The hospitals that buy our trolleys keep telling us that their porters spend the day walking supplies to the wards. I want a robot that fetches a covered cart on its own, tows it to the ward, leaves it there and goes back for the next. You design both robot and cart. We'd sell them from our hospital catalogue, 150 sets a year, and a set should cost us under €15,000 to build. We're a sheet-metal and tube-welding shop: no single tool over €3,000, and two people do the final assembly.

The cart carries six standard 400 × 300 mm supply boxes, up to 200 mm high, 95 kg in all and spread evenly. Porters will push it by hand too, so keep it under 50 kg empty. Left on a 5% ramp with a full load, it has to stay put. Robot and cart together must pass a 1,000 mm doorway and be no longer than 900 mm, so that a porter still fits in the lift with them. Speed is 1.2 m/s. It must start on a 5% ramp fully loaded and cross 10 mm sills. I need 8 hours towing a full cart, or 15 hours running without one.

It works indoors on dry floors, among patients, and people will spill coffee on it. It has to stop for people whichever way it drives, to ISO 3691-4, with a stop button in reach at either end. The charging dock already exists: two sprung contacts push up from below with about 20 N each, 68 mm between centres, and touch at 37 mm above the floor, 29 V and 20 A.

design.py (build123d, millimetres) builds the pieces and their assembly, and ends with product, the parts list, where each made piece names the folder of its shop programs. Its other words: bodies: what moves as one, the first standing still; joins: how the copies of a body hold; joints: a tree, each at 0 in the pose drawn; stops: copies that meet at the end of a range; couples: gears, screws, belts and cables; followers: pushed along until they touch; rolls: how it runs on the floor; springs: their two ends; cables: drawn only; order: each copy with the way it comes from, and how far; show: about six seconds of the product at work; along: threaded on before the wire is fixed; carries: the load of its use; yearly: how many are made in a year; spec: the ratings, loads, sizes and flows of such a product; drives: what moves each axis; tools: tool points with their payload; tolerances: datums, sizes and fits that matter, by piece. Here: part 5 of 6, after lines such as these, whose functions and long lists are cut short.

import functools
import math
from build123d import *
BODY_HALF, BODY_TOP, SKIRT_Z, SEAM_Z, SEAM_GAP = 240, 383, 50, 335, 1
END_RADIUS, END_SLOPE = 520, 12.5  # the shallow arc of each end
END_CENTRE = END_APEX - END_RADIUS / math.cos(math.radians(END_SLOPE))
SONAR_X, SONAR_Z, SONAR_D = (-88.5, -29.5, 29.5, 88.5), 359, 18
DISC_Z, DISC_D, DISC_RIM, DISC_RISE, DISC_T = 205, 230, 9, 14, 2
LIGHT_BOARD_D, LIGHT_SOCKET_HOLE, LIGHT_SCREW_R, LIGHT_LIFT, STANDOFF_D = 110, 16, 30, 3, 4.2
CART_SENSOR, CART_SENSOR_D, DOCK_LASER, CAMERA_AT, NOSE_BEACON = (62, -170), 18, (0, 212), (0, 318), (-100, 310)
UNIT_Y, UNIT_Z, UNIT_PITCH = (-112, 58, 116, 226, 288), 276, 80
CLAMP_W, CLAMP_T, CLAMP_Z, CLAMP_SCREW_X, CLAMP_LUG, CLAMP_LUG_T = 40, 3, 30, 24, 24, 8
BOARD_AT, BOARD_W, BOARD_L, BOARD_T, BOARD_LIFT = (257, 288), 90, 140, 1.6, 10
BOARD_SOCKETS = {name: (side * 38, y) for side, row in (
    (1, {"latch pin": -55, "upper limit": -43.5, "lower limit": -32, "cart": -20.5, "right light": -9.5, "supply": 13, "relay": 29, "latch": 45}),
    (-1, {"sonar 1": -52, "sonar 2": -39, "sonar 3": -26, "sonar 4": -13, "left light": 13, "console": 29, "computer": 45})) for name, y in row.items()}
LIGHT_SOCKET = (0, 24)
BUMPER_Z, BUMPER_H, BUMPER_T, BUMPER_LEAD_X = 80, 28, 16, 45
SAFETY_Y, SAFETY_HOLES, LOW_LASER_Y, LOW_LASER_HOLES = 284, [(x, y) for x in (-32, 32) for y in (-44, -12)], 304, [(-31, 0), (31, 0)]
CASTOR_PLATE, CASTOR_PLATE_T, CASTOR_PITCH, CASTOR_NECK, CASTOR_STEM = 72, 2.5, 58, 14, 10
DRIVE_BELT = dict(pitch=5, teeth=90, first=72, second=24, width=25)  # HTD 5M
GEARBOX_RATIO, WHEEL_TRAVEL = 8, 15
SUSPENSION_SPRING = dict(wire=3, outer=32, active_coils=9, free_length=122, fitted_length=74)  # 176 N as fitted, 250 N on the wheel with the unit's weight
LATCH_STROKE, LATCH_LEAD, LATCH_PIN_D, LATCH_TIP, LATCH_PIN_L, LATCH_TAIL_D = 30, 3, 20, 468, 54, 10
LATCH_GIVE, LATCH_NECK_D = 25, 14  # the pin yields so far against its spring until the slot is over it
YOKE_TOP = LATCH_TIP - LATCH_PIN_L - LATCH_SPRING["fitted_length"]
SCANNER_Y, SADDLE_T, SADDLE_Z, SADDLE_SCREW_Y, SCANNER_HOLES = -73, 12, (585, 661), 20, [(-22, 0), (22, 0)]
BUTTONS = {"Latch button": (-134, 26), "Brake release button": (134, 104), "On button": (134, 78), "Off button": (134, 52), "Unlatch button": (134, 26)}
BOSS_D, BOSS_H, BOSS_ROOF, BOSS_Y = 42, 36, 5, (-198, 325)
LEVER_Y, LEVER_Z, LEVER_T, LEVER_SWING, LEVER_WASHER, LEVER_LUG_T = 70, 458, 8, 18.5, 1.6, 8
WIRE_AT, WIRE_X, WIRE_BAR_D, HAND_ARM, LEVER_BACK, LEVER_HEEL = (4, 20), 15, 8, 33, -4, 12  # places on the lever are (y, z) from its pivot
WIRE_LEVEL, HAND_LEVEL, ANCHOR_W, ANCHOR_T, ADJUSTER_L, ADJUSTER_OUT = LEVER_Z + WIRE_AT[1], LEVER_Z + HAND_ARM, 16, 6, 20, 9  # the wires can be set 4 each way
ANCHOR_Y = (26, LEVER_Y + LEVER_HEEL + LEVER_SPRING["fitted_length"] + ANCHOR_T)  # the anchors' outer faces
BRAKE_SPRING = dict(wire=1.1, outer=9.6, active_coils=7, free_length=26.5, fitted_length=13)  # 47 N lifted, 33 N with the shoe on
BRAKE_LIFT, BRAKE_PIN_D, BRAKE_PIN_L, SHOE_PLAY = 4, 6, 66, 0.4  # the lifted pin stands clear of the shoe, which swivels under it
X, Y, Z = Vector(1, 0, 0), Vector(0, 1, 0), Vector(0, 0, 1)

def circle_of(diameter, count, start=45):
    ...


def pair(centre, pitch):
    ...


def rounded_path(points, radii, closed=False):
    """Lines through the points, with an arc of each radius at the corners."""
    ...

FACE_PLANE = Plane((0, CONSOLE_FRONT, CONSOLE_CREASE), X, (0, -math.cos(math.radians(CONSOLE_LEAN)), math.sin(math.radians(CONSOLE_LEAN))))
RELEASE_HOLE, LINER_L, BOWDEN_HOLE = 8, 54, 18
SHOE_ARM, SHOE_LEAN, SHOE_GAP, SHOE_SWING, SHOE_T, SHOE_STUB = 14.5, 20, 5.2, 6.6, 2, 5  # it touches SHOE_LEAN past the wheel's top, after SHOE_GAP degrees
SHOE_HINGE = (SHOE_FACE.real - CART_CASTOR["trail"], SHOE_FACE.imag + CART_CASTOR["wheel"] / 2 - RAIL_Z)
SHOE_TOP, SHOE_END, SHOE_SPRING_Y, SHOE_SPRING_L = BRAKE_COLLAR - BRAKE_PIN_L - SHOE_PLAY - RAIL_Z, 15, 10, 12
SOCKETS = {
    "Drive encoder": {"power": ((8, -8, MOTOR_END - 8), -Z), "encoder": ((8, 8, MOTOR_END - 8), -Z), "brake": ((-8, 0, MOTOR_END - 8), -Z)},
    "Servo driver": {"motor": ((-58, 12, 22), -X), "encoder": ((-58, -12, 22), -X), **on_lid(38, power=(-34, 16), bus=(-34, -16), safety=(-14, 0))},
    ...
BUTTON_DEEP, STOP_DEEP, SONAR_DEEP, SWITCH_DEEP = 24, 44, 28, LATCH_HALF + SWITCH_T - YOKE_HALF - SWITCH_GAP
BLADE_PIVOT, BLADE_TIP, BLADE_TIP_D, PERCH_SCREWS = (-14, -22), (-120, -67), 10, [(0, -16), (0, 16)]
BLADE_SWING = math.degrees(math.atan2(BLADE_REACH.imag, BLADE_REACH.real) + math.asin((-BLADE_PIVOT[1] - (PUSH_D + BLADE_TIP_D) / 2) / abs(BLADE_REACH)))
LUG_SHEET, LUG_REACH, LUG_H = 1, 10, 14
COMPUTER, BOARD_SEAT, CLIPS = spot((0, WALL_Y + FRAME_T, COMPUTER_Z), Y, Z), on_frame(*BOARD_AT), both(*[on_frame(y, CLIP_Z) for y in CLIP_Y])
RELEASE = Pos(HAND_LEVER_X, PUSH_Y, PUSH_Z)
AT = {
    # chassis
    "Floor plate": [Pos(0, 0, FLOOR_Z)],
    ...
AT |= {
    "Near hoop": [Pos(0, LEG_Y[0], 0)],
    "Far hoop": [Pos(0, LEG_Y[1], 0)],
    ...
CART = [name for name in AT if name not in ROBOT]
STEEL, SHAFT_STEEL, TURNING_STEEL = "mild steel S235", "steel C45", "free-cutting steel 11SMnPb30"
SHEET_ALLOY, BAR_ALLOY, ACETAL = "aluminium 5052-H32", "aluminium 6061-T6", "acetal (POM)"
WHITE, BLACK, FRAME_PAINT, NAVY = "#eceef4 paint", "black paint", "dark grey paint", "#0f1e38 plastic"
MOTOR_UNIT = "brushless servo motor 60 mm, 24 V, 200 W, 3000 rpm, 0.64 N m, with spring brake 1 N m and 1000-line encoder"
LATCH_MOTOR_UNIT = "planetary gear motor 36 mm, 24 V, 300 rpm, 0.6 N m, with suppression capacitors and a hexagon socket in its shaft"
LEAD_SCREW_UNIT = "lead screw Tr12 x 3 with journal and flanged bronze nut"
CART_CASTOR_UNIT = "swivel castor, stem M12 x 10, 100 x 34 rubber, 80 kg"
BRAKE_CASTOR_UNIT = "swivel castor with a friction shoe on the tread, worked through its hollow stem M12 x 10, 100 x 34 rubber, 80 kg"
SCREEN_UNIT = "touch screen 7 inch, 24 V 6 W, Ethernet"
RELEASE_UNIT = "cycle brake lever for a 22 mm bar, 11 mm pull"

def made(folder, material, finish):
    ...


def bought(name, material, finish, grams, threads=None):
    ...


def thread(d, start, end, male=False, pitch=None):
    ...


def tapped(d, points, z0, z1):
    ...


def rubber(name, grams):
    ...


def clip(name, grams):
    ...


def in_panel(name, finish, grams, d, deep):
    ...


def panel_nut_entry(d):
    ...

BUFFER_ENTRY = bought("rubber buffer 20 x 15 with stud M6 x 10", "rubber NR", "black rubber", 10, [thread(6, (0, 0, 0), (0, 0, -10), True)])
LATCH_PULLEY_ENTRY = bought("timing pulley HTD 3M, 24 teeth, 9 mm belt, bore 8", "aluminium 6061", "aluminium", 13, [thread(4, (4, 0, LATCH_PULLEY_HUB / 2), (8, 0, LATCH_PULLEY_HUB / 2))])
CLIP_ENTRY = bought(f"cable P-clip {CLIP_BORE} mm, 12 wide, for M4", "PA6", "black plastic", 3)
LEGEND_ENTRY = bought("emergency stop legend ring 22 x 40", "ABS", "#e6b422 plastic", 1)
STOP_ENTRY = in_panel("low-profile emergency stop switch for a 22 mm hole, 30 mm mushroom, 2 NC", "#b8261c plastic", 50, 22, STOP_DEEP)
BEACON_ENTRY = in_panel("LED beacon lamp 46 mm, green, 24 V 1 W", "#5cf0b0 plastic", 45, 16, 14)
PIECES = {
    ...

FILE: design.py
    "Drive motor rotor": bought(MOTOR_UNIT, "steel and magnets", "steel", 340),
    "Drive brake": bought(MOTOR_UNIT, "mild steel S235", "zinc steel", 305),
    "Drive brake disc": bought(MOTOR_UNIT, "aluminium with linings", "black", 25),
    "Drive encoder": bought(MOTOR_UNIT, "PA6-GF30", "black plastic", 70),
    "Motor screw, thread lock": {"bought": "ISO4762 M5x16"},
    "Spring seat": made("spring_seat", BAR_ALLOY, "aluminium"),
    "Seat screw, thread lock": {"bought": "ISO4762 M6x25"},
    "Suspension spring": made("suspension_spring", "spring steel", "blackened steel"),
    "Preload stud, thread lock": {"bought": "ROD M6x40"},
    "Preload nut": {"bought": "ISO4032 M6"},
    "Droop buffer": BUFFER_ENTRY,
    "Bump buffer": BUFFER_ENTRY,
    "Buffer nut": {"bought": "ISO4032 M6"},
    "Battery": bought("LiFePO4 battery pack 25.6 V 72 Ah with protection board, thermistor, charge gauge on CAN and a charge port that is dead off the dock", "cells in an aluminium case", "#2f3a48 paint", 19000, [thread(5, (x, 0, z), (x, 12, z)) for x, z in pair((0, CLAMP_Z), 2 * CLAMP_SCREW_X)]),
    "Battery clamp": made("battery_clamp", STEEL, "zinc steel"),
    "Clamp screw": {"bought": "ISO4762 M5x10"},
    "Charging bracket": made("charging_bracket", STEEL, BLACK),
    "Charging bracket screw": {"bought": "ISO7380 M5x8"},
    "Charge lead clip": CLIP_ENTRY,
    "Charge clip screw": {"bought": "ISO7380 M4x12", "finish": "zinc steel"},
    "Charge clip nut": {"bought": "ISO10511 M4"},
    "Charging block": made("charging_block", ACETAL, "black plastic"),
    "Block nut": {"bought": "CLINCH M4"},
    "Block screw, thread lock": {"bought": "ISO10642 M4x20"},
    "Charging strip": made("charging_strip", "copper", "nickel"),
    "Terminal post": made("terminal_post", "brass C360", "nickel"),
    "Terminal screw": {"bought": "ISO10642 M4x25"},
    "Ring lug": bought("upright crimp lug M4, 6 mm2", "copper", "tin", 3),
    "Terminal washer": bought("spring lock washer M4, DIN 127 B, 4.1 x 7.6 x 0.9", "spring steel", "zinc steel", 0.2),
    "Lug nut": {"bought": "ISO10511 M4"},
    "Servo driver": bought("servo driver 24 V, 15 A, 30 A peak, CANopen, with safe torque off, logic supply and encoder output", "aluminium", "#1d3f73 paint", 320),
    "Main breaker": bought("battery distribution box 48 V: circuit breaker and isolator 30 A, two outlets with blade fuses 10 and 5 A", "PBT-GF30 V0", "black plastic", 170),
    "Drive contactor": bought("DC contactor 60 A, two poles, with precharge resistor and mirror contact, coil 24 V 4 W", "PBT-GF30 V0", "grey plastic", 380),
    "Power relay": bought("self-holding power relay 24 V 15 A with key, on and off inputs, warning output, release input, 60 s off delay and low-voltage cut-out", "PA6 V0", "grey plastic", 110),
    "Brake relay": bought("relay module 24 V 5 A, two force-guided contacts, with bypass input and suppressors", "PA6 V0", "grey plastic", 100),
    "Converter": bought("DC-DC converter 18-36 V to 12 V 6 A, fused", "aluminium", "aluminium", 230),
    "Speaker": bought("boxed speaker 4 ohm 5 W", "ABS", "black plastic", 130),
    "Computer": bought("fanless navigation computer 12 V 25 W with CAN, digital inputs and outputs, and a switch with 24 V power over Ethernet", "aluminium", "dark grey paint", 950),
    "Safety relay": bought("configurable two-channel safety relay 24 V with speed monitor, reset and delayed outputs", "PA6 V0", "yellow plastic", 220),
    "Gyroscope": bought("gyroscope module 5 V, USB", "aluminium", "red paint", 60),
    "Unit screw, thread lock": {"bought": "ISO7380 M4x8"},
    "Speaker screw, nylon patch": {"bought": "ISO7380 M4x8"},
    "Harness clip": CLIP_ENTRY,
    "Clip screw, nylon patch": {"bought": "ISO7380 M4x8"},
    "Control board": made("control_board", "FR4", "green"),
    "Board standoff": bought("hexagon standoff M3 x 10, male-female, 5.5 across flats, brass", "brass", "brass", 2, [thread(3, (0, 0, 0), (0, 0, -6), True), thread(3, (0, 0, BOARD_LIFT), (0, 0, 3))]),
    "Board screw": {"bought": "ISO7380 M3x6"},
    "Safety scanner": bought("safety laser scanner 270 degrees, 24 V 6 W", "aluminium and PC", "#e8c21a paint", 800, tapped(5, SAFETY_HOLES, 0, 10)),
    "Safety scanner screw": {"bought": "ISO7380 M5x12"},
    "Low laser": bought("laser range finder 24 V 3 W, Ethernet", "PC", "black plastic", 130),
    "Low laser screw": {"bought": "ISO7380 M4x8"},
    "Top plate": made("top_plate", SHEET_ALLOY, WHITE),
    "Top screw": {"bought": "ISO7380 M6x16"},
    "Hood grommet": rubber("push-in cable grommet, 30 mm hole, 5 long", 5),
    "Sonar band": made("sonar_band", SHEET_ALLOY, WHITE),
    "Nose band": made("nose_band", SHEET_ALLOY, WHITE),
    "Sonar bezel": made("sonar_bezel", SHEET_ALLOY, WHITE),
    "Sonar head": in_panel("ultrasonic sensor M18, 24 V", "black plastic", 22, SONAR_D, SONAR_DEEP),
    "Sonar nut": panel_nut_entry(18),
    "Nose legend ring": LEGEND_ENTRY,
    "Nose stop button": STOP_ENTRY,
    "Nose stop nut": panel_nut_entry(22),
    "Nose beacon": BEACON_ENTRY,
    "Nose beacon nut": panel_nut_entry(16),
    "Battery door": made("battery_door", SHEET_ALLOY, WHITE),
    "Nose cover": made("nose_cover", SHEET_ALLOY, WHITE),
    "Bumper cover": made("bumper_cover", SHEET_ALLOY, WHITE),
    "Bumper": rubber("switching safety edge 28 x 16, self-adhesive, 400 long", 150),
    "Side cover": made("side_cover", SHEET_ALLOY, WHITE),

    "Isolator handle": in_panel("door handle for an isolator, 22 mm hole, 6 mm square shaft", "#b8261c plastic", 25, 22, 18),
    "Isolator nut": panel_nut_entry(22),
    "Cover plug": rubber("blind grommet, 22 mm hole, 2 wall, white", 2) | {"finish": "white rubber"},
    "Light disc": made("light_disc", "acrylic", "#d4e2fa plastic"),
    "Light board": made("light_board", "FR4", "white"),
    "Light standoff": {"bought": "STANDOFF M3x5"},
    "Light screw": {"bought": "ISO7380 M3x6"},
    "Cover screw": {"bought": "ISO7380 M4x8"},
    "Deck cleat": made("deck_cleat", BAR_ALLOY, WHITE),
    "Deck pillar": made("deck_pillar", BAR_ALLOY, WHITE),
    "Deck gasket": bought("self-adhesive EPDM foam tape 6 x 4, 1.8 m", "foam", "white foam", 5),
    "Deck cover": made("deck_cover", SHEET_ALLOY, WHITE),
    "Deck screw": {"bought": "ISO7380 M5x12"},
    "Dock window": made("dock_window", "acrylic", "clear"),
    "Guide grommet": rubber("sealing grommet, 36 mm hole, 29 bore, 2 wall", 3),
    "Key plug": rubber("blind grommet, 12 mm hole, 2 wall, white", 0.6) | {"finish": "white rubber"},
    "Coupling plate": made("coupling_plate", ACETAL, "black plastic"),
    "Coupling screw, thread lock": {"bought": "ISO10642 M6x30"},
    "Cart sensor": in_panel("inductive proximity sensor M18, 24 V, 20 mm", "nickel", 50, CART_SENSOR_D, 34),
    "Cart sensor nut": panel_nut_entry(CART_SENSOR_D),
    "Docking laser": bought("laser profile sensor 12 V 3 W, USB", "aluminium", "black paint", 160),
    "Docking laser screw": {"bought": "ISO7380 M4x8"},
    "Depth camera": bought("depth camera 90 x 90 degrees, sealed, 5 V 3 W, USB", "aluminium", "black paint", 160),
    "Camera screw": {"bought": "ISO7380 M4x8"},
    "Latch plate": made("latch_plate", BAR_ALLOY, "aluminium"),
    "Latch plate nut": {"bought": "CLINCH M6"},
    "Latch plate screw": {"bought": "ISO4762 M6x25"},
    "Pin guide": made("pin_guide", "phosphor bronze", "bronze"),
    "Guide screw": {"bought": "ISO4762 M4x16"},
    "Wiper ring": {"bought": "ORING 20x2"},
    "Latch pin": made("latch_pin", SHAFT_STEEL, "nickel"),
    "Latch spring": made("latch_spring", "spring steel", "blackened steel"),
    "Latch yoke": made("latch_yoke", STEEL, "zinc steel"),
    "Guide rod": made("guide_rod", "stainless steel 303", "stainless steel"),
    "Yoke bush": made("yoke_bush", "phosphor bronze", "bronze"),
    "Pin flag": made("pin_flag", STEEL, "zinc steel"),
    "Flag screw, thread lock": {"bought": "ISO7380 M5x16"},
    "Lead nut": bought(LEAD_SCREW_UNIT, "phosphor bronze", "bronze", 120),
    "Lead nut screw, thread lock": {"bought": "ISO4762 M4x16"},
    "Lead screw": bought(LEAD_SCREW_UNIT, "steel C45", "steel", 70),
    "Latch bearing inner ring": {"bought": "BEARING 608"},
    "Latch bearing outer ring": {"bought": "BEARING 608"},
    "Retaining washer": bought("large washer ISO 7093 M4", "zinc steel", "zinc steel", 0.8),
    "Retaining screw, thread lock": {"bought": "ISO7380 M4x10"},
    "Screw circlip": clip("shaft circlip DIN 471 8 x 0.8, groove 7.6 x 0.9", 0.2),
    "Lead screw pulley": LATCH_PULLEY_ENTRY,
    "Latch motor pulley": LATCH_PULLEY_ENTRY,
    "Latch set screw, thread lock": {"bought": "ISO4026 M4x4"},
    "Latch belt": rubber("timing belt HTD 3M, 3 mm pitch, 9 wide, endless, 420 long, 140 teeth", 9),
    "Latch motor": bought(LATCH_MOTOR_UNIT, "steel and zinc", "steel", 367, tapped(3, circle_of(28, 4), 0, -7)),
    "Latch motor shaft": bought(LATCH_MOTOR_UNIT, "steel C45", "steel", 11),
    "Latch motor screw": {"bought": "ISO7380 M3x10"},
    "Switch bracket": made("switch_bracket", STEEL, "zinc steel"),
    "Switch bracket screw": {"bought": "ISO7380 M4x10"},
    "Limit switch": in_panel("inductive limit switch M8, 24 V, 2 mm", "nickel", 12, 8, SWITCH_DEEP),
    "Limit switch nut": panel_nut_entry(8),
    "Mast foot": made("mast_foot", BAR_ALLOY, WHITE),
    "Mast tube": made("mast_tube", BAR_ALLOY, WHITE),
    "Mast head": made("mast_head", BAR_ALLOY, WHITE),
    "Mast bolt, thread lock": {"bought": "ISO4762 M8x20"},
    "Mast collar": rubber("pipe collar 62 x 72 x 6, white", 7) | {"finish": "white rubber"},
    "Mast grommet": rubber("push-in cable grommet, 12 mm hole, 5 long", 1),
    "Rest screw": {"bought": "ISO4762 M5x8", "finish": "blackened steel"},
    "Scanner bracket": made("scanner_bracket", SHEET_ALLOY, WHITE),
    "Scanner saddle": made("scanner_saddle", BAR_ALLOY, WHITE),
    "Scanner shelf": made("scanner_shelf", SHEET_ALLOY, WHITE),
    "Scanner roof": made("scanner_roof", SHEET_ALLOY, WHITE),
    "Scanner cup": made("scanner_cup", SHEET_ALLOY, WHITE),
    "Scanner guard": made("scanner_guard", BAR_ALLOY, WHITE),
    "Saddle screw": {"bought": "ISO4762 M5x12"},
    "Cup screw": {"bought": "ISO7380 M5x16"},
    "Cheek nut": {"bought": "CLINCH M5"},
    "Cheek screw": {"bought": "ISO7380 M5x8"},
    "Bracket screw": {"bought": "ISO7380 M5x16"},
    "Rear scanner": bought("safety laser scanner 270 degrees, 24 V 4 W, Ethernet and two safety outputs", "PC and aluminium", "black plastic", 250, tapped(3, SCANNER_HOLES, 0, 8)),
    "Rear scanner screw": {"bought": "ISO7380 M3x8"},
    "Console case": made("console_case", SHEET_ALLOY, WHITE),
    "Console face": made("console_face", SHEET_ALLOY, WHITE),
    "Console stiffener": made("console_stiffener", SHEET_ALLOY, WHITE),
    "Console grommet": rubber("push-in cable grommet, 26 mm hole, 5 long", 3),
    "Harness tie": bought("releasable harness tie, nylon, 7.6 wide, 220 N", "PA6", "black plastic", 2),
    "Console foot screw, thread lock": {"bought": "ISO7380 M6x20"},
    "Console nut": {"bought": "CLINCH M4"},
    "Console screw": {"bought": "ISO7380 M4x8"},
    "Console handle": made("console_handle", STEEL, WHITE),
    "Handle screw": {"bought": "ISO7380 M4x8"},
    "Radio": bought("wireless bridge 2.4 and 5 GHz, 24 V 4 W", "aluminium", "dark grey paint", 140, tapped(4, pair((0, 0), UNIT_PITCH), 0, 3)),
    "Panel module": bought("input and output module 24 V, 8 ways, serial", "aluminium", "#2c7a44 paint", 90, tapped(4, pair((0, 0), UNIT_PITCH), 0, 3)),
    "Module screw": {"bought": "ISO7380 M4x6"},
    "Touch screen": bought(SCREEN_UNIT, "ABS", "#24456e plastic", 380),
    "Screen glass": bought(SCREEN_UNIT, "glass", "#dff2fb plastic", 35),
    "Screen stud": {"bought": "STUD M3x10"},
    "Screen nut": {"bought": "ISO4032 M3"},
    "Stop legend ring": LEGEND_ENTRY,
    "Emergency stop button": STOP_ENTRY,
    "Stop button nut": panel_nut_entry(22),
    "Key switch": in_panel("key switch 16 mm, 24 V 3 A", "stainless steel", 30, 16, BUTTON_DEEP),
    "Latch button": in_panel("panel push button 16 mm, momentary, raised, 3 A, white", "#e8f2f6 plastic", 16, 16, BUTTON_DEEP),
    "Brake release button": in_panel("panel push button 16 mm, momentary, raised, 3 A, amber", "#b89a48 plastic", 16, 16, BUTTON_DEEP),
    "On button": in_panel("panel push button 16 mm, momentary, raised, 3 A, green", "#1b6f78 plastic", 16, 16, BUTTON_DEEP),
    "Off button": in_panel("panel push button 16 mm, momentary, raised, 3 A, red", "#7c1f30 plastic", 16, 16, BUTTON_DEEP),
    "Unlatch button": in_panel("panel push button 16 mm, momentary, raised, 3 A, grey", "#8f979e plastic", 16, 16, BUTTON_DEEP),
    "Beacon": BEACON_ENTRY,
    "Button nut": panel_nut_entry(16),
    "Pilot lamp": in_panel("pilot lamp 6 mm, LED, 24 V", "#c98a8a plastic", 3, 6, 16),
    "Aerial": in_panel("rod aerial 2.4 and 5 GHz with bulkhead socket", "black plastic", 14, 6, 10),
    "Small panel nut": panel_nut_entry(6),
    "Near hoop": made("near_hoop", STEEL, WHITE),
    "Far hoop": made("far_hoop", STEEL, WHITE),
    "Crossbar": made("crossbar", STEEL, WHITE),
    "Crossbar sleeve": made("crossbar_sleeve", STEEL, WHITE),
    "Side rail": made("side_rail", STEEL, WHITE),
    "Lower rail": made("lower_rail", STEEL, WHITE),
    "Far leg": made("far_leg", STEEL, WHITE),
    "Castor boss": made("castor_boss", STEEL, WHITE),
    "Shelf bearer": made("shelf_bearer", STEEL, WHITE),
    "Rail plug": bought("finned tube plug 35 x 35", "LDPE", "white plastic", 7),
    "Hoop plug": bought("finned tube plug 32 round", "LDPE", "white plastic", 4),
    "Cart castor stem": bought(CART_CASTOR_UNIT, "zinc steel", "blackened steel", 110, [thread(12, (0, 0, 0), (0, 0, CASTOR_STEM), True)]),
    "Cart castor fork": bought(CART_CASTOR_UNIT, "zinc steel", "chrome", 290),
    "Cart castor wheel": bought(CART_CASTOR_UNIT, "rubber", "#15171f rubber", 230),
    "Brake castor stem": bought(BRAKE_CASTOR_UNIT, "zinc steel", "blackened steel", 105, [thread(12, (0, 0, 0), (0, 0, CASTOR_STEM), True)]),
    "Brake castor fork": bought(BRAKE_CASTOR_UNIT, "zinc steel", "chrome", 295),
    "Brake castor wheel": bought(BRAKE_CASTOR_UNIT, "rubber", "#15171f rubber", 230),
    "Brake castor shoe": bought(BRAKE_CASTOR_UNIT, "zinc steel", "zinc steel", 32),
    "Brake castor spring": bought(BRAKE_CASTOR_UNIT, "spring steel", "blackened steel", 0.3),
    "Brake pin": made("brake_pin", TURNING_STEEL, "zinc steel"),
    "Brake spring": made("brake_spring", "spring steel", "blackened steel"),
    "Brake adjuster": bought("Bowden cable adjuster M6", "brass", "nickel", 6, [thread(6, (0, 0, 0), (0, 0, -BOSS_ROOF), True)]),
    "Leg plate": made("leg_plate", SHEET_ALLOY, "#85929a paint"),
    "Leg plate screw": {"bought": "TAPPING 4.2x9.5"},
    "Cart plate": made("cart_plate", STEEL, BLACK),
    "Guide bar": made("guide_bar", BAR_ALLOY, "black anodised aluminium"),
    "Cart plate bolt, thread lock": {"bought": "ISO4762 M6x45"},
    "Cable anchor": made("cable_anchor", STEEL, BLACK),
    "Lever lug": made("lever_lug", STEEL, BLACK),
    "Lever washer": {"bought": "ISO7089 M6"},
    "Lever pivot, thread lock": bought("shoulder screw 6 x 10, M5", "alloy steel 42CrMo4", "blackened steel", 6, [thread(5, (0, 0, 0), (0, 0, -8), True)]),
    "Brake lever": made("brake_lever", STEEL, "zinc steel"),
    "Wire bar": made("wire_bar", STEEL, "zinc steel"),
    "Lever spring": made("lever_spring", "spring steel", "blackened steel"),
    "Cable stop": bought("Bowden cable adjuster M5 x 20", "brass", "nickel", 8, [thread(5, (0, 0, 0), (0, 0, -ADJUSTER_L), True)]),
    "Cable stop nut": {"bought": "ISO4032 M5"},
    "Rail grommet": rubber("cable grommet, 18 mm hole, 1.5 wall", 0.9),
    "Crossbar liner": rubber(f"polyurethane tube 8 x 5, {LINER_L} long", 2),
    "Shelf": made("shelf", "steel DC01", WHITE),
    "Shelf screw": {"bought": "ISO7380 M5x12"},
    "Shelf nut": {"bought": "ISO7040 M5"},
    "Push bar": made("push_bar", STEEL, WHITE),
    "Push bar gusset": made("push_bar_gusset", STEEL, WHITE),
    "Push bar plug": bought("finned tube plug 22 round", "LDPE", "white plastic", 2),
    "Casing tie": bought("cable tie, nylon, 4.8 wide", "PA6", "black plastic", 1) | {"flexible": True},
    "Release lever": bought(RELEASE_UNIT, "aluminium", "black paint", 55, tapped(5, PERCH_SCREWS, -0.5, -16)),
    "Release blade": bought(RELEASE_UNIT, "aluminium", "red paint", 25),
    "Release cap": bought("handlebar clamp cap 22 mm, two M5", "aluminium", "black paint", 22),
    "Release screw": {"bought": "ISO4762 M5x25"},
    "Cover band": made("cover_band", "fabric", NAVY),
    "Cover front": made("cover_front", "fabric", NAVY),
    "Cover back": made("cover_back", "fabric", NAVY),
    "Cover door": made("cover_door", "fabric", NAVY),
    "Zip": bought("coil zip, size 8, with two sliders, 2.7 m", "fabric", "black fabric", 90),
    "Zip flap": made("zip_flap", "fabric", "black fabric"),
    "Piping": bought("piping cord 7 mm with two tapes, 3 m", "fabric", "black fabric", 70),
}


def every(*names):
    return [f"{name}-{k + 1}" for name in names for k in range(len(AT[name]))]


def share(side, *names):
    """The right (0) or left (1) half of the copies."""
    return [copy for name in names for copy in every(name)[side * len(AT[name]) // 2:(side + 1) * len(AT[name]) // 2]]


def place_of(copy):
    name, number = copy.rsplit("-", 1)
    return AT[name][int(number) - 1]


def axis_of(copy):
    return Plane(place_of(copy)).z_dir


def rounded(vector):
    return [round(v, 4) + 0.0 for v in vector]


def hinge(name, on, copy, axis=None, **words):
    """A hinge through a copy's origin, which moves the body of the same name."""
    return {"name": name, "type": "hinge", "on": on, "moves": name, "at": rounded(place_of(copy).position), "axis": rounded(axis or axis_of(copy)), **words}


def slide(name, on, copy, axis, travel, **words):
    return hinge(name, on, copy, axis, range=travel, **words) | {"type": "slide"}


def joined(how, these, those):
    return [[a, b, how] for a, b in zip(these, those * len(these) if len(those) == 1 else those)]


HANDS = ("right", "left")
BODIES, JOINTS, COUPLES, STOPS, SPRINGS, DRIVES = {"chassis": ["Floor plate-1"]}, [], [], [], [], []
WHEEL_RATIO = GEARBOX_RATIO * DRIVE_BELT["first"] / DRIVE_BELT["second"]
for k, hand in enumerate(HANDS):
    n, carrier, wheel, output, rotor = k + 1, f"{hand} suspension", f"{hand} wheel", f"{hand} gearbox output", f"{hand} rotor"
    BODIES[carrier] = [*share(k, "Wheel carrier", "Slide runner", "Carrier screw, thread lock", "Stub axle", "Hub bearing inner ring", "Bearing spacer", "Axle washer", "Axle screw, thread lock",
                              "Gearbox housing", "Gearbox screw, thread lock", "Drive belt", "Drive motor stator", "Drive brake", "Drive encoder", "Motor screw, thread lock", "Seat screw, thread lock"),
                       f"Spring seat-{2 * k + 1}"]
    BODIES[wheel] = share(k, "Wheel hub", "Hub bearing outer ring", "Hub circlip", "Hub cap", "Wheel pulley", "Pulley screw, thread lock", "Wheel rim", "Tyre", "Wheel screw, thread lock")
    BODIES[output] = share(k, "Gearbox carrier", "Gearbox pulley", "Shaft washer", "Shaft screw, thread lock")
    BODIES[rotor] = share(k, "Drive motor rotor", "Gearbox sun", "Clamping hub screw", "Drive brake disc")
    JOINTS += [slide(carrier, "chassis", f"Slide rail-{n}", Z, [-WHEEL_TRAVEL, WHEEL_TRAVEL]), hinge(wheel, carrier, f"Wheel hub-{n}", -X),
               hinge(output, carrier, f"Gearbox carrier-{n}", -X), hinge(rotor, carrier, f"Drive motor rotor-{n}", -X)]
    COUPLES += [{"follows": output, "drive": wheel, "between": [f"Gearbox pulley-{n}", f"Wheel pulley-{n}"], "belt": f"Drive belt-{n}"},
                {"follows": rotor, "drive": output, "ratio": GEARBOX_RATIO, "between": [f"Gearbox sun-{n}", f"Gearbox carrier-{n}"], "unit": True}]
    STOPS += [{"joint": carrier, "at": at, "between": [f"Wheel carrier-{n}", f"{buffer}-{n}"]} for at, buffer in ((-WHEEL_TRAVEL, "Droop buffer"), (WHEEL_TRAVEL, "Bump buffer"))]
    foot = place_of(f"Suspension spring-{n}").position
    SPRINGS.append({"copy": f"Suspension spring-{n}", "from": [carrier, rounded(foot)], "to": ["chassis", rounded(foot + Z * SUSPENSION_SPRING["fitted_length"])]})
    # 0.64 N m through 24:1 at 90%; the driver limits the peak to 26 N m, and the speed to 1.2 m/s
    DRIVES.append({"joint": wheel, "by": [f"Drive motor stator-{n}", f"Drive motor rotor-{n}"], "rated": round(0.64 * WHEEL_RATIO * 0.9, 1), "peak": 26, "speed": 688, "brake": True})

BODIES |= {"latch": every("Latch yoke", "Yoke bush", "Latch spring", "Lead nut", "Lead nut screw, thread lock"), "latch pin": every("Latch pin", "Pin flag", "Flag screw, thread lock"),
           "latch screw": [*every("Lead screw", "Latch bearing inner ring", "Screw circlip", "Lead screw pulley"), "Latch set screw, thread lock-1"],
           "latch motor": ["Latch motor shaft-1", "Latch motor pulley-1", "Latch set screw, thread lock-2"]}
JOINTS += [slide("latch", "chassis", "Latch yoke-1", Z, [-LATCH_STROKE, 0]), slide("latch pin", "latch", "Latch pin-1", Z, [-LATCH_GIVE, 0]),
           hinge("latch screw", "chassis", "Lead screw-1"), hinge("latch motor", "chassis", "Latch motor shaft-1")]
COUPLES += [{"follows": "latch screw", "drive": "latch", "ratio": -360 / LATCH_LEAD, "between": ["Lead screw-1", "Lead nut-1"], "unit": True},
            {"follows": "latch motor", "drive": "latch screw", "between": ["Latch motor pulley-1", "Lead screw pulley-1"], "belt": "Latch belt-1"}]
STOPS += [{"joint": "latch", "at": 0, "between": ["Lead nut-1", "Latch plate-1"]}, {"joint": "latch", "at": -LATCH_STROKE, "between": ["Latch yoke-1", "Switch bracket-1"]},
          {"joint": "latch pin", "at": 0, "between": ["Pin flag-1", "Latch yoke-1"]}, {"joint": "latch pin", "at": -LATCH_GIVE, "between": ["Latch pin-1", "Latch yoke-1"]}]
SPRINGS.append({"copy": "Latch spring-1", "from": ["latch", [0, 0, YOKE_TOP]], "to": ["latch pin", [0, 0, LATCH_TIP - LATCH_PIN_L]]})
DRIVES.append({"joint": "latch", "by": ["Latch motor-1", "Latch motor shaft-1"], "rated": 200, "peak": 340, "speed": 15})

UNDOCK = 700
JOINTS += [slide("cart", "chassis", "Cart plate-1", Y, [0, UNDOCK], after={"latch": -LATCH_STROKE}, comes_out=True),
           hinge("brake lever", "cart", "Brake lever-1", -X, range=[-LEVER_SWING, 0])]
STOPS += [{"joint": "cart", "at": 0, "between": ["Guide bar-1", "Coupling plate-1"]}, {"joint": "brake lever", "at": -LEVER_SWING, "between": ["Brake lever-1", "Cart plate-1"]}]
BODIES |= {"brake lever": every("Brake lever", "Wire bar"), "hand release": ["Release blade-1"]}
SPRINGS.append({"copy": "Lever spring-1", "from": ["brake lever", [0, LEVER_Y + LEVER_HEEL, HAND_LEVEL]], "to": ["cart", [0, ANCHOR_Y[1] - ANCHOR_T, HAND_LEVEL]]})
JOINTS.append(hinge("hand release", "cart", "Release blade-1", Y, range=[0, BLADE_SWING], holds_by="hand") | {"at": rounded(RELEASE.position + Vector(BLADE_PIVOT[0], 0, BLADE_PIVOT[1]))})
STOPS += [{"joint": "hand release", "at": at, "between": ["Release blade-1", stop]} for at, stop in ((0, "Release lever-1"), (BLADE_SWING, "Push bar-1"))]

ROLLING = [[f"{hand} wheel", f"Tyre-{k + 1}"] for k, hand in enumerate(HANDS)]
for kind, carrier in (("Base", "chassis"), ("Cart", "cart"), ("Brake", "cart")):
    for n, fork in enumerate(every(f"{kind} castor fork"), 1):
        swivel, wheel = f"{kind.lower()} castor {n} swivel", f"{kind.lower()} castor {n} wheel"
        BODIES |= {swivel: [fork], wheel: [f"{kind} castor wheel-{n}"]}
        JOINTS += [hinge(swivel, carrier, fork), hinge(wheel, swivel, f"{kind} castor wheel-{n}", -X)]
        ROLLING.append([wheel, f"{kind} castor wheel-{n}"])

FOLLOWERS = [{"joint": "brake lever", "between": ["Brake lever-1", "Latch pin-1"], "toward": -1}]
for n, hand in enumerate(HANDS, 1):
    pin, shoe, swivel, shoe_copy = f"{hand} brake pin", f"{hand} brake shoe", f"brake castor {n} swivel", f"Brake castor shoe-{n}"
    BODIES |= {pin: [f"Brake pin-{n}"], shoe: [shoe_copy]}
    BODIES[swivel].append(f"Brake castor spring-{n}")
    JOINTS += [slide(pin, "cart", f"Brake pin-{n}", Z, [-BRAKE_LIFT, 0]),
               hinge(shoe, swivel, shoe_copy, X, range=[-SHOE_SWING, 0]) | {"at": rounded(place_of(shoe_copy).position + Vector(0, *SHOE_HINGE))}]
    STOPS.append({"joint": shoe, "at": 0, "between": [shoe_copy, f"Brake castor fork-{n}"]})
    COUPLES.append({"follows": pin, "drive": "brake lever", "ratio": BRAKE_LIFT / LEVER_SWING, "cable": True})  # the wire's slack is spread over the swing
    FOLLOWERS.append({"joint": shoe, "between": [shoe_copy, f"Brake pin-{n}"], "toward": 1})
    for spring, below, above, length in ((f"Brake spring-{n}", pin, "cart", BRAKE_SPRING["fitted_length"]), (f"Brake castor spring-{n}", swivel, shoe, SHOE_SPRING_L)):
        foot = place_of(spring).position
        SPRINGS.append({"copy": spring, "from": [below, rounded(foot)], "to": [above, rounded(foot + Z * length)]})
BODIES["cart"] = [copy for copy in every(*CART) if not any(copy in body for body in BODIES.values())]

JOINS = [
    # MIG welds of the chassis and of the cart's frame; TIG welds of the aluminium
    *joined("weld", every("Side frame", "Bulkhead", "Cover post"), ["Floor plate-1"]),
    *joined("weld", every("Side frame"), ["Bulkhead-1"]), *joined("weld", every("Side frame"), ["Mast beam-1"]),
    *joined("weld", every("Side frame"), ["Harness tray-1"]), *joined("weld", every("Clamp lug"), every("Side frame")[::-1]),
    *[q for k in (0, 1) for q in joined("weld", share(k, "Spring bracket"), share(k, "Side frame"))],
    *joined("weld", every("Sonar band", "Nose band", "Deck cleat", "Deck pillar"), ["Top plate-1"]),
    *joined("weld", every("Mast foot", "Mast head"), ["Mast tube-1"]),
    *joined("weld", every("Scanner shelf", "Scanner roof"), ["Scanner bracket-1"]), ["Scanner guard-1", "Scanner cup-1", "weld"],
    *joined("weld", every("Crossbar"), ["Near hoop-1", "Far hoop-1"]), *joined("weld", every("Crossbar sleeve"), every("Crossbar") * 2),
    *joined("weld", every("Push bar gusset"), ["Far hoop-1"]), *joined("weld", every("Push bar gusset"), ["Push bar-1"]),
    *[q for hoop_name in ("Near hoop-1", "Far hoop-1") for q in joined("weld", every("Side rail", "Shelf bearer"), [hoop_name])],
    *joined("weld", every("Lower rail"), ["Near hoop-1"]), *joined("weld", every("Far leg"), every("Lower rail")), *joined("weld", every("Far leg"), every("Side rail")),
    *joined("weld", every("Castor boss"), every("Lower rail") * 2),
    *joined("weld", every("Cable anchor", "Lever lug"), ["Cart plate-1"]), ["Wire bar-1", "Brake lever-1", "weld"], ["Console stiffener-1", "Console case-1", "weld"],
    # clinch parts, press fits and plugs
    *[q for k in (0, 1) for q in joined("press", share(k, "Frame nut"), share(k, "Side frame")) + joined("press", share(k, "Light standoff"), share(k, "Side cover"))
      + joined("press", share(k, "Stub axle"), share(k, "Wheel carrier"))
      + joined("press", share(k, "Hub bearing outer ring", "Hub cap"), share(k, "Wheel hub"))],
    ["Guide rod-1", "Latch plate-1", "press"], ["Yoke bush-1", "Latch yoke-1", "press"], *joined("press", every("Latch plate nut"), ["Top plate-1"]), *joined("press", every("Block nut"), ["Charging bracket-1"]),
    *joined("press", every("Console nut"), ["Console case-1"]), *joined("press", every("Screen stud"), ["Console face-1"]),
    *joined("press", every("Rail plug"), every("Lower rail")), *joined("press", every("Hoop plug"), ["Far hoop-1"]), *joined("press", every("Push bar plug"), ["Push bar-1"]),
    *joined("press", every("Floor grommet"), ["Floor plate-1"]), ["Mast grommet-1", "Mast tube-1", "press"],
    *joined("press", every("Hood grommet"), ["Top plate-1"]), ["Beam grommet-1", "Mast beam-1", "press"], ["Console grommet-1", "Console stiffener-1", "press"],
    *[q for k in (0, 1) for q in joined("snap", share(k, "Rail grommet"), share(k, "Side rail"))], ["Crossbar liner-1", "Crossbar-1", "press"],
    *joined("press", every("Cheek nut"), ["Scanner bracket-1"]), ["Mast collar-1", "Mast tube-1", "press"],
    *joined("snap", every("Guide grommet", "Key plug"), ["Deck cover-1"]), ["Cover plug-1", "Side cover-1", "snap"],
    ["Screw circlip-1", "Lead screw-1", "snap"],
    *joined("overmould", every("Tyre"), every("Wheel rim")),
    *joined("clamp", every("Gearbox sun"), every("Drive motor rotor")), *joined("clamp", every("Release lever", "Release cap", "Casing tie"), ["Push bar-1"]),
    ["Harness tie-1", "Console grommet-1", "rests"],  # drawn tight round the post's leads, which hang on it
    *joined("glue", every("Light disc", "Bumper", "Dock window", "Deck gasket"), every("Side cover", "Bumper cover", "Deck cover", "Top plate")),  # all by acrylic tape
    *joined("sew", every("Cover front", "Cover back", "Piping"), ["Cover band-1"]), *joined("sew", every("Cover front", "Cover door", "Zip flap"), ["Zip-1"]),
    ["Cover door-1", "Cover front-1", "sew"],  # along the top only: unzipped, the door is thrown up over the rack
    *joined("rests", ["Cover band-1"] * 2, ["Near hoop-1", "Far hoop-1"]),
]


def put(what, way=Z, travel=60):
    return {"put": [what] if isinstance(what, str) else what, "from": rounded(way), "travel": travel}


def each(what, way=Z, travel=60):
    return [put(copy, way, travel) for copy in what]


def driven(what, travel=40, sign=1):
    """Screws, nuts and panel parts come along their own axes; those of one direction share a step."""
    steps = {}
    for copy in what:
        steps.setdefault(tuple(rounded(axis_of(copy) * sign)), []).append(copy)
    return [put(group, way, travel) for way, group in steps.items()]


def group(name, steps, way=Z, travel=100, **words):
    return [{"group": name, "steps": steps}, put(f"@{name}", way, travel) | words]


def first(*what):
    return {"put": list(what)}


def drive_unit(k):
    out, own = X * (1 - 2 * k), functools.partial(share, k)
    bearings = list(zip(own("Hub bearing outer ring"), own("Hub bearing inner ring")))
    hub = [first(*own("Wheel hub")), put(list(bearings[1]), -out, 90), put(own("Bearing spacer"), -out, 90), put(list(bearings[0]), -out), put(own("Hub circlip"), -out),
           put(own("Wheel pulley"), -out), *driven(own("Pulley screw, thread lock"))]
    gearmotor = [first(*own("Gearbox housing", "Gearbox carrier", "Gearbox sun")),
                 put(own("Drive motor stator", "Drive motor rotor", "Drive brake", "Drive brake disc", "Drive encoder"), -out), *driven(own("Motor screw, thread lock"), 140), *driven(own("Clamping hub screw"))]
    belted = [first(*own("Gearbox pulley")), {"put": own("Drive belt"), "in_place": "wound"}]  # the loop is laid round the flanged pulley, and both slide on together
    unit = [first(*own("Wheel carrier")), put(own("Stub axle"), -out, 110), put(own("Spring seat")[0]), *driven(own("Seat screw, thread lock")),
            *group(f"{HANDS[k]} gearmotor", gearmotor, -out), *driven(own("Gearbox screw, thread lock")),
            *group(f"{HANDS[k]} hub", hub, out), put(own("Axle washer"), out), *driven(own("Axle screw, thread lock")), put(own("Hub cap"), out),
            *group(f"{HANDS[k]} belt", belted, out), put(own("Shaft washer"), out), *driven(own("Shaft screw, thread lock"))]
    return [put(own("Slide rail"), out), *driven(own("Rail screw, thread lock")), put(own("Slide runner")[0], Z, 155), put(own("Slide runner")[1], Z, 85),
            put(own("Droop buffer"), Z, 12), put(own("Bump buffer"), -Z, 12), *driven(own("Buffer nut"), 12),
            *group(f"{HANDS[k]} drive unit", unit, out, 360), *driven(own("Carrier screw, thread lock"))]


def strut(k):
    """The spring is pressed together by hand as it goes in, and the tyre comes moulded on its rim."""
    own = functools.partial(share, k)
    return [put(own("Suspension spring"), X * (1 - 2 * k)), put(own("Spring seat")[1], Z, 8), put(own("Preload nut")[0], X * (1 - 2 * k)), put(own("Preload stud, thread lock")), put(own("Preload nut")[1], Z, 25),
            *group(f"{HANDS[k]} tyred wheel", [first(*own("Wheel rim")), put(own("Tyre"), X)], X * (1 - 2 * k)), *driven(own("Wheel screw, thread lock"))]


def side_cover(k):
    out, own = X * (1 - 2 * k), functools.partial(share, k)
    return group(f"{HANDS[k]} side", [first(*own("Side cover")), put(own("Light standoff"), -out), put(own("Light board"), out), *driven(own("Light screw")), put(own("Light disc"), out),
                                      *driven(every("Isolator handle", "Isolator nut") if k else every("Cover plug"))], out)


def castors(*parts):
    return [put(list(unit), -Z) for unit in zip(*map(every, parts))]


LATCH_STEPS = [
    first("Latch plate-1"), put("Pin guide-1"), *driven(every("Guide screw")), put("Wiper ring-1"),
    *[put([f"Latch bearing outer ring-{n}", f"Latch bearing inner ring-{n}"]) for n in (1, 2)], put(every("Retaining washer")), *driven(every("Retaining screw, thread lock")),
    put("Guide rod-1", Z, 100),
    *group("latch carriage", [first("Latch yoke-1"), put("Yoke bush-1"), put(every("Lead nut", "Lead screw"), Z, 70), *driven(every("Lead nut screw, thread lock")), put("Latch spring-1"),
                              put("Latch pin-1", Z, 80), put("Pin flag-1", -Z), *driven(every("Flag screw, thread lock"))], -Z, 110),
    put("Screw circlip-1", Z, 25), put("Lead screw pulley-1"), put(every("Latch motor", "Latch motor shaft"), -Z), *driven(every("Latch motor screw")), put("Latch motor pulley-1"),
    *driven(every("Latch set screw, thread lock")), {"put": ["Latch belt-1"], "in_place": "wound"},  # the belt goes on together with its two pulleys
    *group("limit switches", [first("Switch bracket-1"), *driven(every("Limit switch")), *driven(every("Limit switch nut"))], X), *driven(every("Switch bracket screw")),
]
FACE_STEPS = [
    first("Console face-1"), *driven(every("Screen stud"), sign=-1), put(every("Touch screen", "Screen glass"), -FACE_PLANE.z_dir, 15), *driven(every("Screen nut"), 10), *driven(every("Stop legend ring")),
    *driven(every("Emergency stop button", "Key switch", *BUTTONS, "Pilot lamp", "Beacon", "Aerial"), 60), *driven(every("Stop button nut"), 44), *driven(every("Button nut", "Small panel nut"), 24),
]
CART_FRAME_STEPS = [
    first("Near hoop-1"), put("Crossbar-1", -Z, 330), put(every("Lower rail"), -Z), put(every("Side rail"), Y), *group("far end", [first("Far hoop-1"), put("Crossbar-2", -Z)], Y),
    *[put(f"Far leg-{k + 1}", X * (1 - 2 * k)) for k in (0, 1)], put(every("Castor boss"), -Z), *driven(every("Crossbar sleeve")),
    *[put(every("Shelf bearer")[k::2], X * (2 * k - 1)) for k in (0, 1)], put(every("Push bar gusset"), Y), put("Push bar-1", Y),
]
CART_STEPS = [
    *CART_FRAME_STEPS, *driven(every("Rail plug", "Hoop plug", "Push bar plug"), sign=-1), *driven(every("Brake adjuster")), put(every("Brake spring"), -Z), put(every("Brake pin"), -Z),
    *[step | {"travel": 80} for step in castors("Cart castor stem", "Cart castor fork", "Cart castor wheel")
      + castors("Brake castor stem", "Brake castor fork", "Brake castor wheel", "Brake castor shoe", "Brake castor spring")],
    *driven(every("Rail grommet"), 8), *driven(every("Crossbar liner"), 60),
    *group("cart coupling", [first("Cart plate-1"), put(every("Lever lug", "Cable anchor")), put("Lever washer-1", X),
                             *group("lever", [first("Brake lever-1"), put("Wire bar-1", X), put("Lever spring-1", Y)]),
                             put("Lever pivot, thread lock-1", X), *driven(every("Cable stop nut"), 10), *driven(every("Cable stop"))], -Z),
    put(every("Guide bar"), -Z), *driven(every("Cart plate bolt, thread lock"), 60), put(every("Leg plate"), -Y), *driven(every("Leg plate screw")),
    put(every("Shelf"), -Y, 500), *driven(every("Shelf screw")), *driven(every("Shelf nut"), 10),
    put(every("Release lever", "Release blade"), -Z), put("Release cap-1"), *driven(every("Release screw")), {"put": every("Casing tie"), "in_place": "tied"},
    *group("cart cover", [first("Cover band-1"), put("Cover back-1", Y), put("Cover front-1", -Y), put("Piping-1", -Y), put("Piping-2", Y), *each(every("Cover door", "Zip", "Zip flap"), -Y)], Z, 1250),
]
ORDER = [
    first("Floor plate-1"), put(every("Side frame")), put("Bulkhead-1", Y, 300), put("Mast beam-1", -Y, 120), put("Harness tray-1", -Y, 220), put(every("Clamp lug"), -Y),
    *[put(share(k, "Spring bracket"), X * (1 - 2 * k)) for k in (0, 1)], put(every("Cover post")),
    *driven(every("Frame nut"), 10), *driven(every("Floor grommet"), 15), {"put": ["Beam grommet-1"], "path": [[0, 0, -9], [0, -80, 0]]},
    *drive_unit(0), *drive_unit(1), *strut(0), *strut(1),
    *castors("Base castor plate", "Base castor fork", "Base castor wheel"), *driven(every("Castor screw, thread lock"), 20),
    put(every("Counterweight"), Y, 150), *driven(every("Counterweight screw, thread lock"), 25),
    put(every("Motor guard"), -Z, 90), put(every("Wheel guard"), Z, 120), *driven(every("Motor guard screw, thread lock", "Wheel guard screw, thread lock"), 20),
    *group("charging foot", [first("Charging bracket-1"), *driven(every("Block nut"), 10), *driven(every("Charge lead clip")), *driven(every("Charge clip screw")), *driven(every("Charge clip nut"), 10)], -Z), *driven(every("Charging bracket screw"), 70),
    *group("contacts", [first("Charging block-1"), put(every("Terminal post")), put(every("Charging strip"), -Z), *driven(every("Terminal screw")),
                        put(every("Ring lug")), put(every("Terminal washer")), *driven(every("Lug nut"))], -Z), *driven(every("Block screw, thread lock")),
    put("Safety scanner-1", Y, 120), *driven(every("Safety scanner screw")), put("Low laser-1", -Z), *driven(every("Low laser screw")),
    *driven(every("Servo driver", "Main breaker", "Drive contactor", "Power relay", "Brake relay", "Converter", "Speaker", "Computer", "Safety relay", "Gyroscope", "Board standoff", "Harness clip")),
    *driven(every("Unit screw, thread lock"), 150), *driven(every("Speaker screw, nylon patch", "Clip screw, nylon patch")),
    put("Control board-1", X), *driven(every("Board screw")),
    *group("post", [first("Mast tube-1"), put("Mast foot-1", -Z), put("Mast head-1")]), *driven(every("Mast bolt, thread lock")),
    *group("hood", [first("Top plate-1"), put("Sonar band-1", -Y), put("Nose band-1", Y), put(every("Deck cleat", "Deck pillar")), *driven(every("Latch plate nut", "Hood grommet"), 10), put("Sonar bezel-1", -Y),
                    *driven(every("Sonar head", "Nose legend ring")), *driven(every("Nose stop button", "Nose beacon"), 60), *driven(every("Sonar nut", "Nose stop nut", "Nose beacon nut"), 44)], Z, 850), *driven(every("Top screw")),
    *group("latch unit", LATCH_STEPS, Z, 110), *driven(every("Latch plate screw")), put(every("Docking laser", "Depth camera", "Deck gasket")), *driven(every("Docking laser screw", "Camera screw")),
    *group("deck", [first("Deck cover-1"), put(every("Dock window", "Guide grommet", "Key plug")), *driven(every("Cart sensor")), *driven(every("Cart sensor nut"))]), *driven(every("Deck screw")),
    put("Coupling plate-1"), *driven(every("Coupling screw, thread lock")),
    put("Mast collar-1", Z, 800), *driven(every("Mast grommet", "Rest screw"), 15),
    *group("scanner unit", [first("Scanner bracket-1"), *driven(every("Cheek nut"), 10), put("Scanner shelf-1", -Y, 120), put("Scanner roof-1"), put("Scanner saddle-1", -Z), *driven(every("Saddle screw")),
                            {"put": ["Scanner saddle-2"], "path": [[0, 0, 15], [0, -130, 0]]}], Z, 600),
    *driven(every("Bracket screw")), put("Rear scanner-1", -Y), *driven(every("Rear scanner screw")),
    *group("cup", [first("Scanner cup-1"), put("Scanner guard-1")], -Y, 170), *driven(every("Cup screw", "Cheek screw")),
    *group("console box", [first("Console case-1"), *driven(every("Console nut"), 10), put("Console stiffener-1", Z, 200), *driven(every("Console grommet"), 10), *driven(every("Console handle")), *driven(every("Handle screw")), *driven(every("Radio", "Panel module")),
                           *driven(every("Module screw"))]), *driven(every("Console foot screw, thread lock")), put("Harness tie-1"),
    *group("console front", FACE_STEPS, Z, 200), *driven(every("Console screw")),
    put("Battery-1", -Y, 450), put("Battery clamp-1", -Y, 200), *driven(every("Clamp screw")),
    *side_cover(0), *side_cover(1), *group("nose", [first("Bumper cover-1"), put("Bumper-1", Y)], Y, 220), put("Nose cover-1", Y, 220), put("Battery door-1", -Y, 220), *driven(every("Cover screw")),
    *group("whole cart", CART_STEPS, Z, 500),
]


def port(unit, socket, number=1):
    """Where a plug ends and which way it looks."""
    tip, way = SOCKETS[unit][socket]
    frame = Plane(AT[unit][number - 1] * Location(Plane(tip, z_dir=way)))
    return frame.origin, frame.z_dir


def end_of(copy, z):
    """The point z on a copy's own axis, looking away from its origin."""
    return place_of(copy).position + axis_of(copy) * z, axis_of(copy) * math.copysign(1, z)


def on_board(socket):
    return (BOARD_SEAT * Pos(*BOARD_SOCKETS[socket], BOARD_LIFT + BOARD_T + 7)).position, X


def light_socket(side):
    return Vector(side * (BODY_HALF + LIGHT_LIFT - 6.5), 0, DISC_Z + LIGHT_SOCKET[1]), X * -side


def lug_barrel(number):
    return place_of(f"Ring lug-{number}").position + Vector(LUG_REACH, 0, LUG_H), Z


def corners_of(start, moves, end):
    """A lead leaves its plug, then goes to each corner in turn: "x20,z300" sets those coordinates, and a bare letter takes the far plug's."""
    corners = [start[0]]
    for move in moves.split():
        here = list(corners[-1])
        for word in move.split(","):
            k = "xyz".index(word[0])
            here[k] = float(word[1:]) if word[1:] else tuple(end[0])[k]
        corners.append(corners[-1] + start[1] * ((Vector(here) - corners[-1]).dot(start[1])) if len(corners) == 1 else Vector(here))
    return [*corners, end[0]]


def cable(d, start, moves, end, finish="black rubber", on="chassis", first=None, last=None, bend=None):
    corners = corners_of(start, moves, end)
    way = rounded_path(corners, [bend or 3.3 * d] * (len(corners) - 2))
    stations = [(way[0] @ 0, way[0] % 0), *[(edge @ 1, edge % 1) for edge in way if edge.length > 0.5 or edge is way[-1]]]
    bodies = [first or on, *[on] * (len(stations) - 2), last or on]
    return {"d": d, "finish": finish, "through": [[body, [round(v, 2) for v in at], rounded(along)] for body, (at, along) in zip(bodies, stations)]}


def twin(lead, apart=0.9):
    """Both cores of a speaker's or a switch's lead, side by side."""
    def core(side):
        beside = lambda along: Vector(side, side, side).project_to_plane(Plane((0, 0, 0), z_dir=along))
        return lead | {"d": 2 * apart, "through": [[body, [round(v, 2) for v in Vector(at) + beside(along)], along] for body, at, along in lead["through"]]}
    return core(apart), core(-apart)


POWER, MOTOR, DATA, SIGNAL, SAFETY = "red rubber", "orange rubber", "blue rubber", "grey rubber", "yellow rubber"

# Rails
#   25.6 V, 30 A: battery (own protection board) > main breaker, 2 x 6 mm2. The isolator's handle is in the left cover. It is charged at 29 V, 20 A, from the two strips, 2 x 6 mm2.
#   25.6 V drive rail, 20 A rated and 40 A for seconds: breaker > two-pole contactor with precharge > each servo driver, 2 x 4 mm2.
#   25.6 V switched rail, 6 A: breaker (fuse 10 A) > power relay, 2 x 1.5 mm2. With the key turned, On closes it. Off or the key raises its warning output, which the shutdown lead takes to the computer;
#     the computer halts and opens the relay by the release input in the same lead, or the relay drops by itself after 60 s. Nothing else draws current then.
#     The computer reads the pack's charge over the battery's CAN lead and shuts down in the same way at a tenth; if it hangs, the relay's own cut-out opens at 24 V, well above the pack's 20 V.
#     > control board (fuse 4 A), which feeds safety relay, the drivers' logic, panel module, sensors and lights; 5 V, 30 mA on the board.
#     > converter, 12 V, 6 A > computer, whose switch powers scanners, screen and radio over their Ethernet leads.
#   25.6 V latch rail, 1.9 A: control board > a contact of the safety relay > the board's bridge, all in the relay's lead; the board reads this rail as its stop input.
#   25.6 V brake rail, 0.6 A, never switched off: breaker (fuse 5 A) > brake relay > both brakes, 2 x 0.75 mm2. The brake release button bridges the relay's contact
#     by wires of its own, so while it is held the robot can be pushed: stopped, switched off or with the computer dead. The robot shuts down with a tenth of its charge left for this.
# Loads and inputs
#   Drive motors (20 A peak): each driver's motor plug, 3 x 1.5 mm2; encoders: its encoder plug; drivers: the computer's CAN leads, and one lead each from the safety relay
#     with logic supply, both channels of safe torque off and the encoder's signals.
#   Latch motor (1.2 A, limited to 1.9): the control board's bridge; the yoke's two switches, the pin's own switch, the cart sensor and the four sonars: its inputs; light boards: its low-side switch.
#   The control board's plugs differ wherever their pin-outs do: supply JST VH, latch motor Micro-Fit, safety relay JST XA, computer JST PH, and JST XH of 4, 3 and 2 ways for console, sensors and lights.
#   Both safety scanners: the safety relay has the drivers brake along a ramp, then takes their torque and drops the brake relay. Drivers and encoders stay alive, and it drives on when the field is free.
#   Stop buttons (two on the console, in series, and two on the nose; two channels each) and bumper: the safety relay takes the torque, drops brake relay and contactor, and cuts the latch rail. It closes again only by the On button's second pole,
#     and only if the contactor's mirror contact shows that it has opened. It also trips above 0.3 m/s with the post first.
#   Latch, unlatch and off buttons, pilot lamps and beacon: the panel module, on the control board's RS-485 line. The nose's beacon: the safety relay, whenever the drives have torque.
#   Depth camera, docking laser and gyroscope: the computer's USB. There is no fan.
CABLES = [
    # supply
    cable(9, port("Battery", "power"), "y-182 x-79,y-236,z184 x-186,y-149,z224 x-159,y,z", port("Main breaker", "battery"), POWER),
    cable(6, lug_barrel(1), "z88 x-75,y-313,z85 x-116,y-305,z109 x-104,y-270,z145 x,y-178,z", port("Battery", "plus"), POWER),
    cable(6, lug_barrel(2), "z89 x97,y-315,z90 x117,y-297,z118 x,y-178,z", port("Battery", "minus")),
    cable(4, port("Battery", "data"), "y-196 x152,y-232,z234 x113,y-196,z358 x114,y-70,z357 x117,y33 x122,y226,z364 x100,y274,z356 x46,y291,z305 x,y268,z", port("Computer", "battery"), DATA),
    cable(4, port("Power relay", "computer"), "x-189 x-112,y-197,z356 x-131,y-36,z362 x-119,y240,z365 x-64,y284,z328 x,y270,z", port("Computer", "shutdown"), SIGNAL),
    cable(9, port("Main breaker", "contactor"), "x-203 x-160,y", port("Drive contactor", "supply"), POWER),
    cable(7, port("Drive contactor", "right"), "x-193 x-129,y-115,z352 x113,y-145 y-191 x180,y,z", port("Servo driver", "power", 1), POWER),
    cable(7, port("Drive contactor", "left"), "x-168 y-43,z318 x-112,z358 y143,z360 y178,z358 y214,z362 x-180,y,z", port("Servo driver", "power", 2), POWER),
    cable(5, port("Main breaker", "relay"), "x-166 x-146,y,z", port("Power relay", "supply"), POWER),
    cable(4, port("Main breaker", "brakes"), "x-177 x-108,y-14,z341 y33 x-154,y,z", port("Brake relay", "supply"), POWER),
    cable(5, port("Power relay", "board"), "x-166 x-133,y-218,z327 x-102,y-193,z347 x-105,y-178 x-101,y-146,z352 x-116,y-41,z329 x-106,y-24,z348 x-100,y43 x111,y136,z356 y188,z360 x141,y,z", on_board("supply"), POWER),
    cable(5, port("Power relay", "converter"), "x-150 y", port("Converter", "supply"), POWER),
    cable(5, port("Converter", "out"), "x-157 x-144,y-241 x-114,y-189,z343 y16 x-102,y62,z318 y134,z342 x-114,y163 y229 x-91,y261 x,y289,z", port("Computer", "supply"), POWER),
    cable(4, on_board("relay"), "x141 x161,y,z", port("Safety relay", "supply"), POWER),
    # drives
    cable(7, port("Drive encoder", "power", 1), "x-114 x-131,y148,z107 x,y187,z", port("Servo driver", "motor", 2), MOTOR, first="right suspension"),
    cable(7, port("Drive encoder", "power", 2), "x108 x135,y-135 x,y-187,z", port("Servo driver", "motor", 1), MOTOR, first="left suspension"),
    cable(5, port("Drive encoder", "encoder", 1), "x-108 x-136,y142,z106 x,y187,z", port("Servo driver", "encoder", 2), SIGNAL, first="right suspension"),
    cable(5, port("Drive encoder", "encoder", 2), "x106 x136,y-142,z106 x,y-187,z", port("Servo driver", "encoder", 1), SIGNAL, first="left suspension"),
    cable(4, port("Drive encoder", "brake", 1), "x-104 x-143,y144,z107 x-149,y137,z170 x-145,y,z", port("Brake relay", "right"), MOTOR, first="right suspension"),
    cable(4, port("Drive encoder", "brake", 2), "x103 x133,y-111,z74 x143,y-149,z117 x117,y-143,z351 x-12,y-106,z359 x-70,y-56,z353 x-89,y2,z349 x-72,y70,z359 x-177,y,z", port("Brake relay", "left"), MOTOR, first="left suspension"),
    cable(5, port("Servo driver", "bus", 1), "x160 x145,y-206,z325 x103,z353 y-111,z361 y-11,z355 y124,z367 y163,z355 y248 x,y290,z", port("Computer", "right"), DATA),
    cable(5, port("Servo driver", "bus", 2), "x-169 x-96,y303,z355 x,y271,z", port("Computer", "left"), DATA),
    # stop circuit
    cable(4, end_of("Emergency stop button-1", 1 - STOP_DEEP), "y-224 x-47,y-230,z1212 x5,y-279,z1174 x13,y-292,z308 x46,y-241,z310 x71,y-141,z340 x89,y-65,z349 x105,y-8 y18 x170,y,z", port("Safety relay", "stop"), SAFETY),
    cable(4, end_of("Emergency stop button-2", 1 - STOP_DEEP), "z1250 x,y-230,z1266", end_of("Emergency stop button-1", 1 - STOP_DEEP), SAFETY),
    cable(4, end_of("Nose stop button-1", 1 - STOP_DEEP), "y271 x150,y223,z330 x158,y,z", port("Safety relay", "right_stop"), SAFETY),
    cable(4, end_of("Nose stop button-2", 1 - STOP_DEEP), "y271 x93,y246,z370 x128,y228,z368 x150,y140,z280 x161,y,z", port("Safety relay", "left_stop"), SAFETY),
    cable(2.5, end_of("On button-1", -BUTTON_DEEP), "y-269 x3,y-289,z1208 x15,y-279,z957 y-284,z306 x105,y-48,z353 x111,y15 x158,y,z", port("Safety relay", "reset"), SAFETY),
    cable(4, port("Safety scanner", "stop"), "x68 x169,y,z", port("Safety relay", "scanner"), SAFETY),
    cable(3, port("Rear scanner", "data"), "z599 x-33,y-350,z595 x-43,y-316,z615 x-6,y-292 y-289,z309 x108,y-23,z341 y18 x187,y,z", port("Safety relay", "rear"), SAFETY, bend=20),  # one sheath with the scanner's data lead as far as the post
    *twin(cable(3, (Vector(BUMPER_LEAD_X, END_CENTRE + END_RADIUS - 2, BUMPER_Z + BUMPER_H / 2), -Y), "y341 x7,y211,z106 z121 x105,z191 x161,y,z", port("Safety relay", "bumper"), SAFETY)),
    cable(4, port("Safety relay", "coil"), "x169 x133,y77,z333 x-109,y71,z352 y-31 y-50,z357 x-143,y-68,z335 x-172,y,z", port("Drive contactor", "coil"), SAFETY),
    cable(3, port("Safety relay", "brakes"), "x164 x138,z337 x-117,y141 x-153,y,z", port("Brake relay", "coil"), SAFETY),
    cable(5, port("Safety relay", "right"), "x162 y72,z307 x108,y9,z346 x113,y-36,z342 x109,y-200,z345 x168,y,z", port("Servo driver", "safety", 1), SAFETY),
    cable(5, port("Safety relay", "left"), "x176 x142,z334 x-102,y143,z346 y193 x-120,z326 x-165,y,z", port("Servo driver", "safety", 2), SAFETY),
    # switches with wires of their own
    cable(3, end_of("Brake release button-1", -BUTTON_DEEP), "y-257 x5,y-292,z1171 x1,y-281,z322 x-58,y-268,z308 x-99,y-40,z343 x-114,y122 x-153,y,z", port("Brake relay", "button"), POWER),
    cable(2.5, end_of("Key switch-1", -BUTTON_DEEP), "y-280 x-1,y-291,z1211 x11,y-296,z323 x1,y-272,z307 x-60,y-175,z328 x-80,y-151,z339 x-87,y-148,z343 x-115,z352 y-183 x-147,y,z", port("Power relay", "key"), SIGNAL),
    cable(2.5, end_of("On button-1", -BUTTON_DEEP), "y-267 x-8,y-284,z1210 y-289,z1117 x-13,y-282,z311 x-73,y-153,z325 x-98,y-126,z357 x-110,y x-152,z", port("Power relay", "on"), SIGNAL),
    cable(2.5, end_of("Off button-1", -BUTTON_DEEP), "y-282 x-8,y-283,z1173 x6,y-294,z310 x-57,y-250 x-85,y-144,z337 x-112,y-153,z350 y-182,z353 x-147,y-239,z x-135,y", port("Power relay", "off"), SIGNAL),
    # scanners and other sensors
    cable(5, port("Safety scanner", "data"), "x-80 y193,z208 x-67,y268,z227 x,y295,z", port("Computer", "safety"), DATA),
    cable(5, port("Low laser", "data"), "y225 x10,y231,z241 y276 x,z", port("Computer", "low"), DATA),
    cable(5, port("Docking laser", "data"), "y165 z355 y280 x,y300,z", port("Computer", "dock"), DATA),
    cable(4, port("Depth camera", "data"), "z340 x,y310,z", port("Computer", "camera"), DATA),
    cable(6, port("Rear scanner", "data"), "z599 x-33,y-350,z595 x-43,y-316,z615 x-6,y-292 x-7,y-274,z308 x-30,y-215 x-59,y-114 x-105,y-21,z357 y239 x,y295,z", port("Computer", "rear"), bend=20),
    cable(4, port("Gyroscope", "bus"), "x148 x111,z346 x53,y260,z332 x,y286,z", port("Computer", "gyro"), DATA),
    cable(3, end_of("Sonar head-1", -SONAR_DEEP), "y-312 x-120,y-213,z354 y-93,z341 y9,z351 y38,z337 x98,y141,z353 x105,y215,z349 x130,y254,z330 y,z", on_board("sonar 4"), SIGNAL),
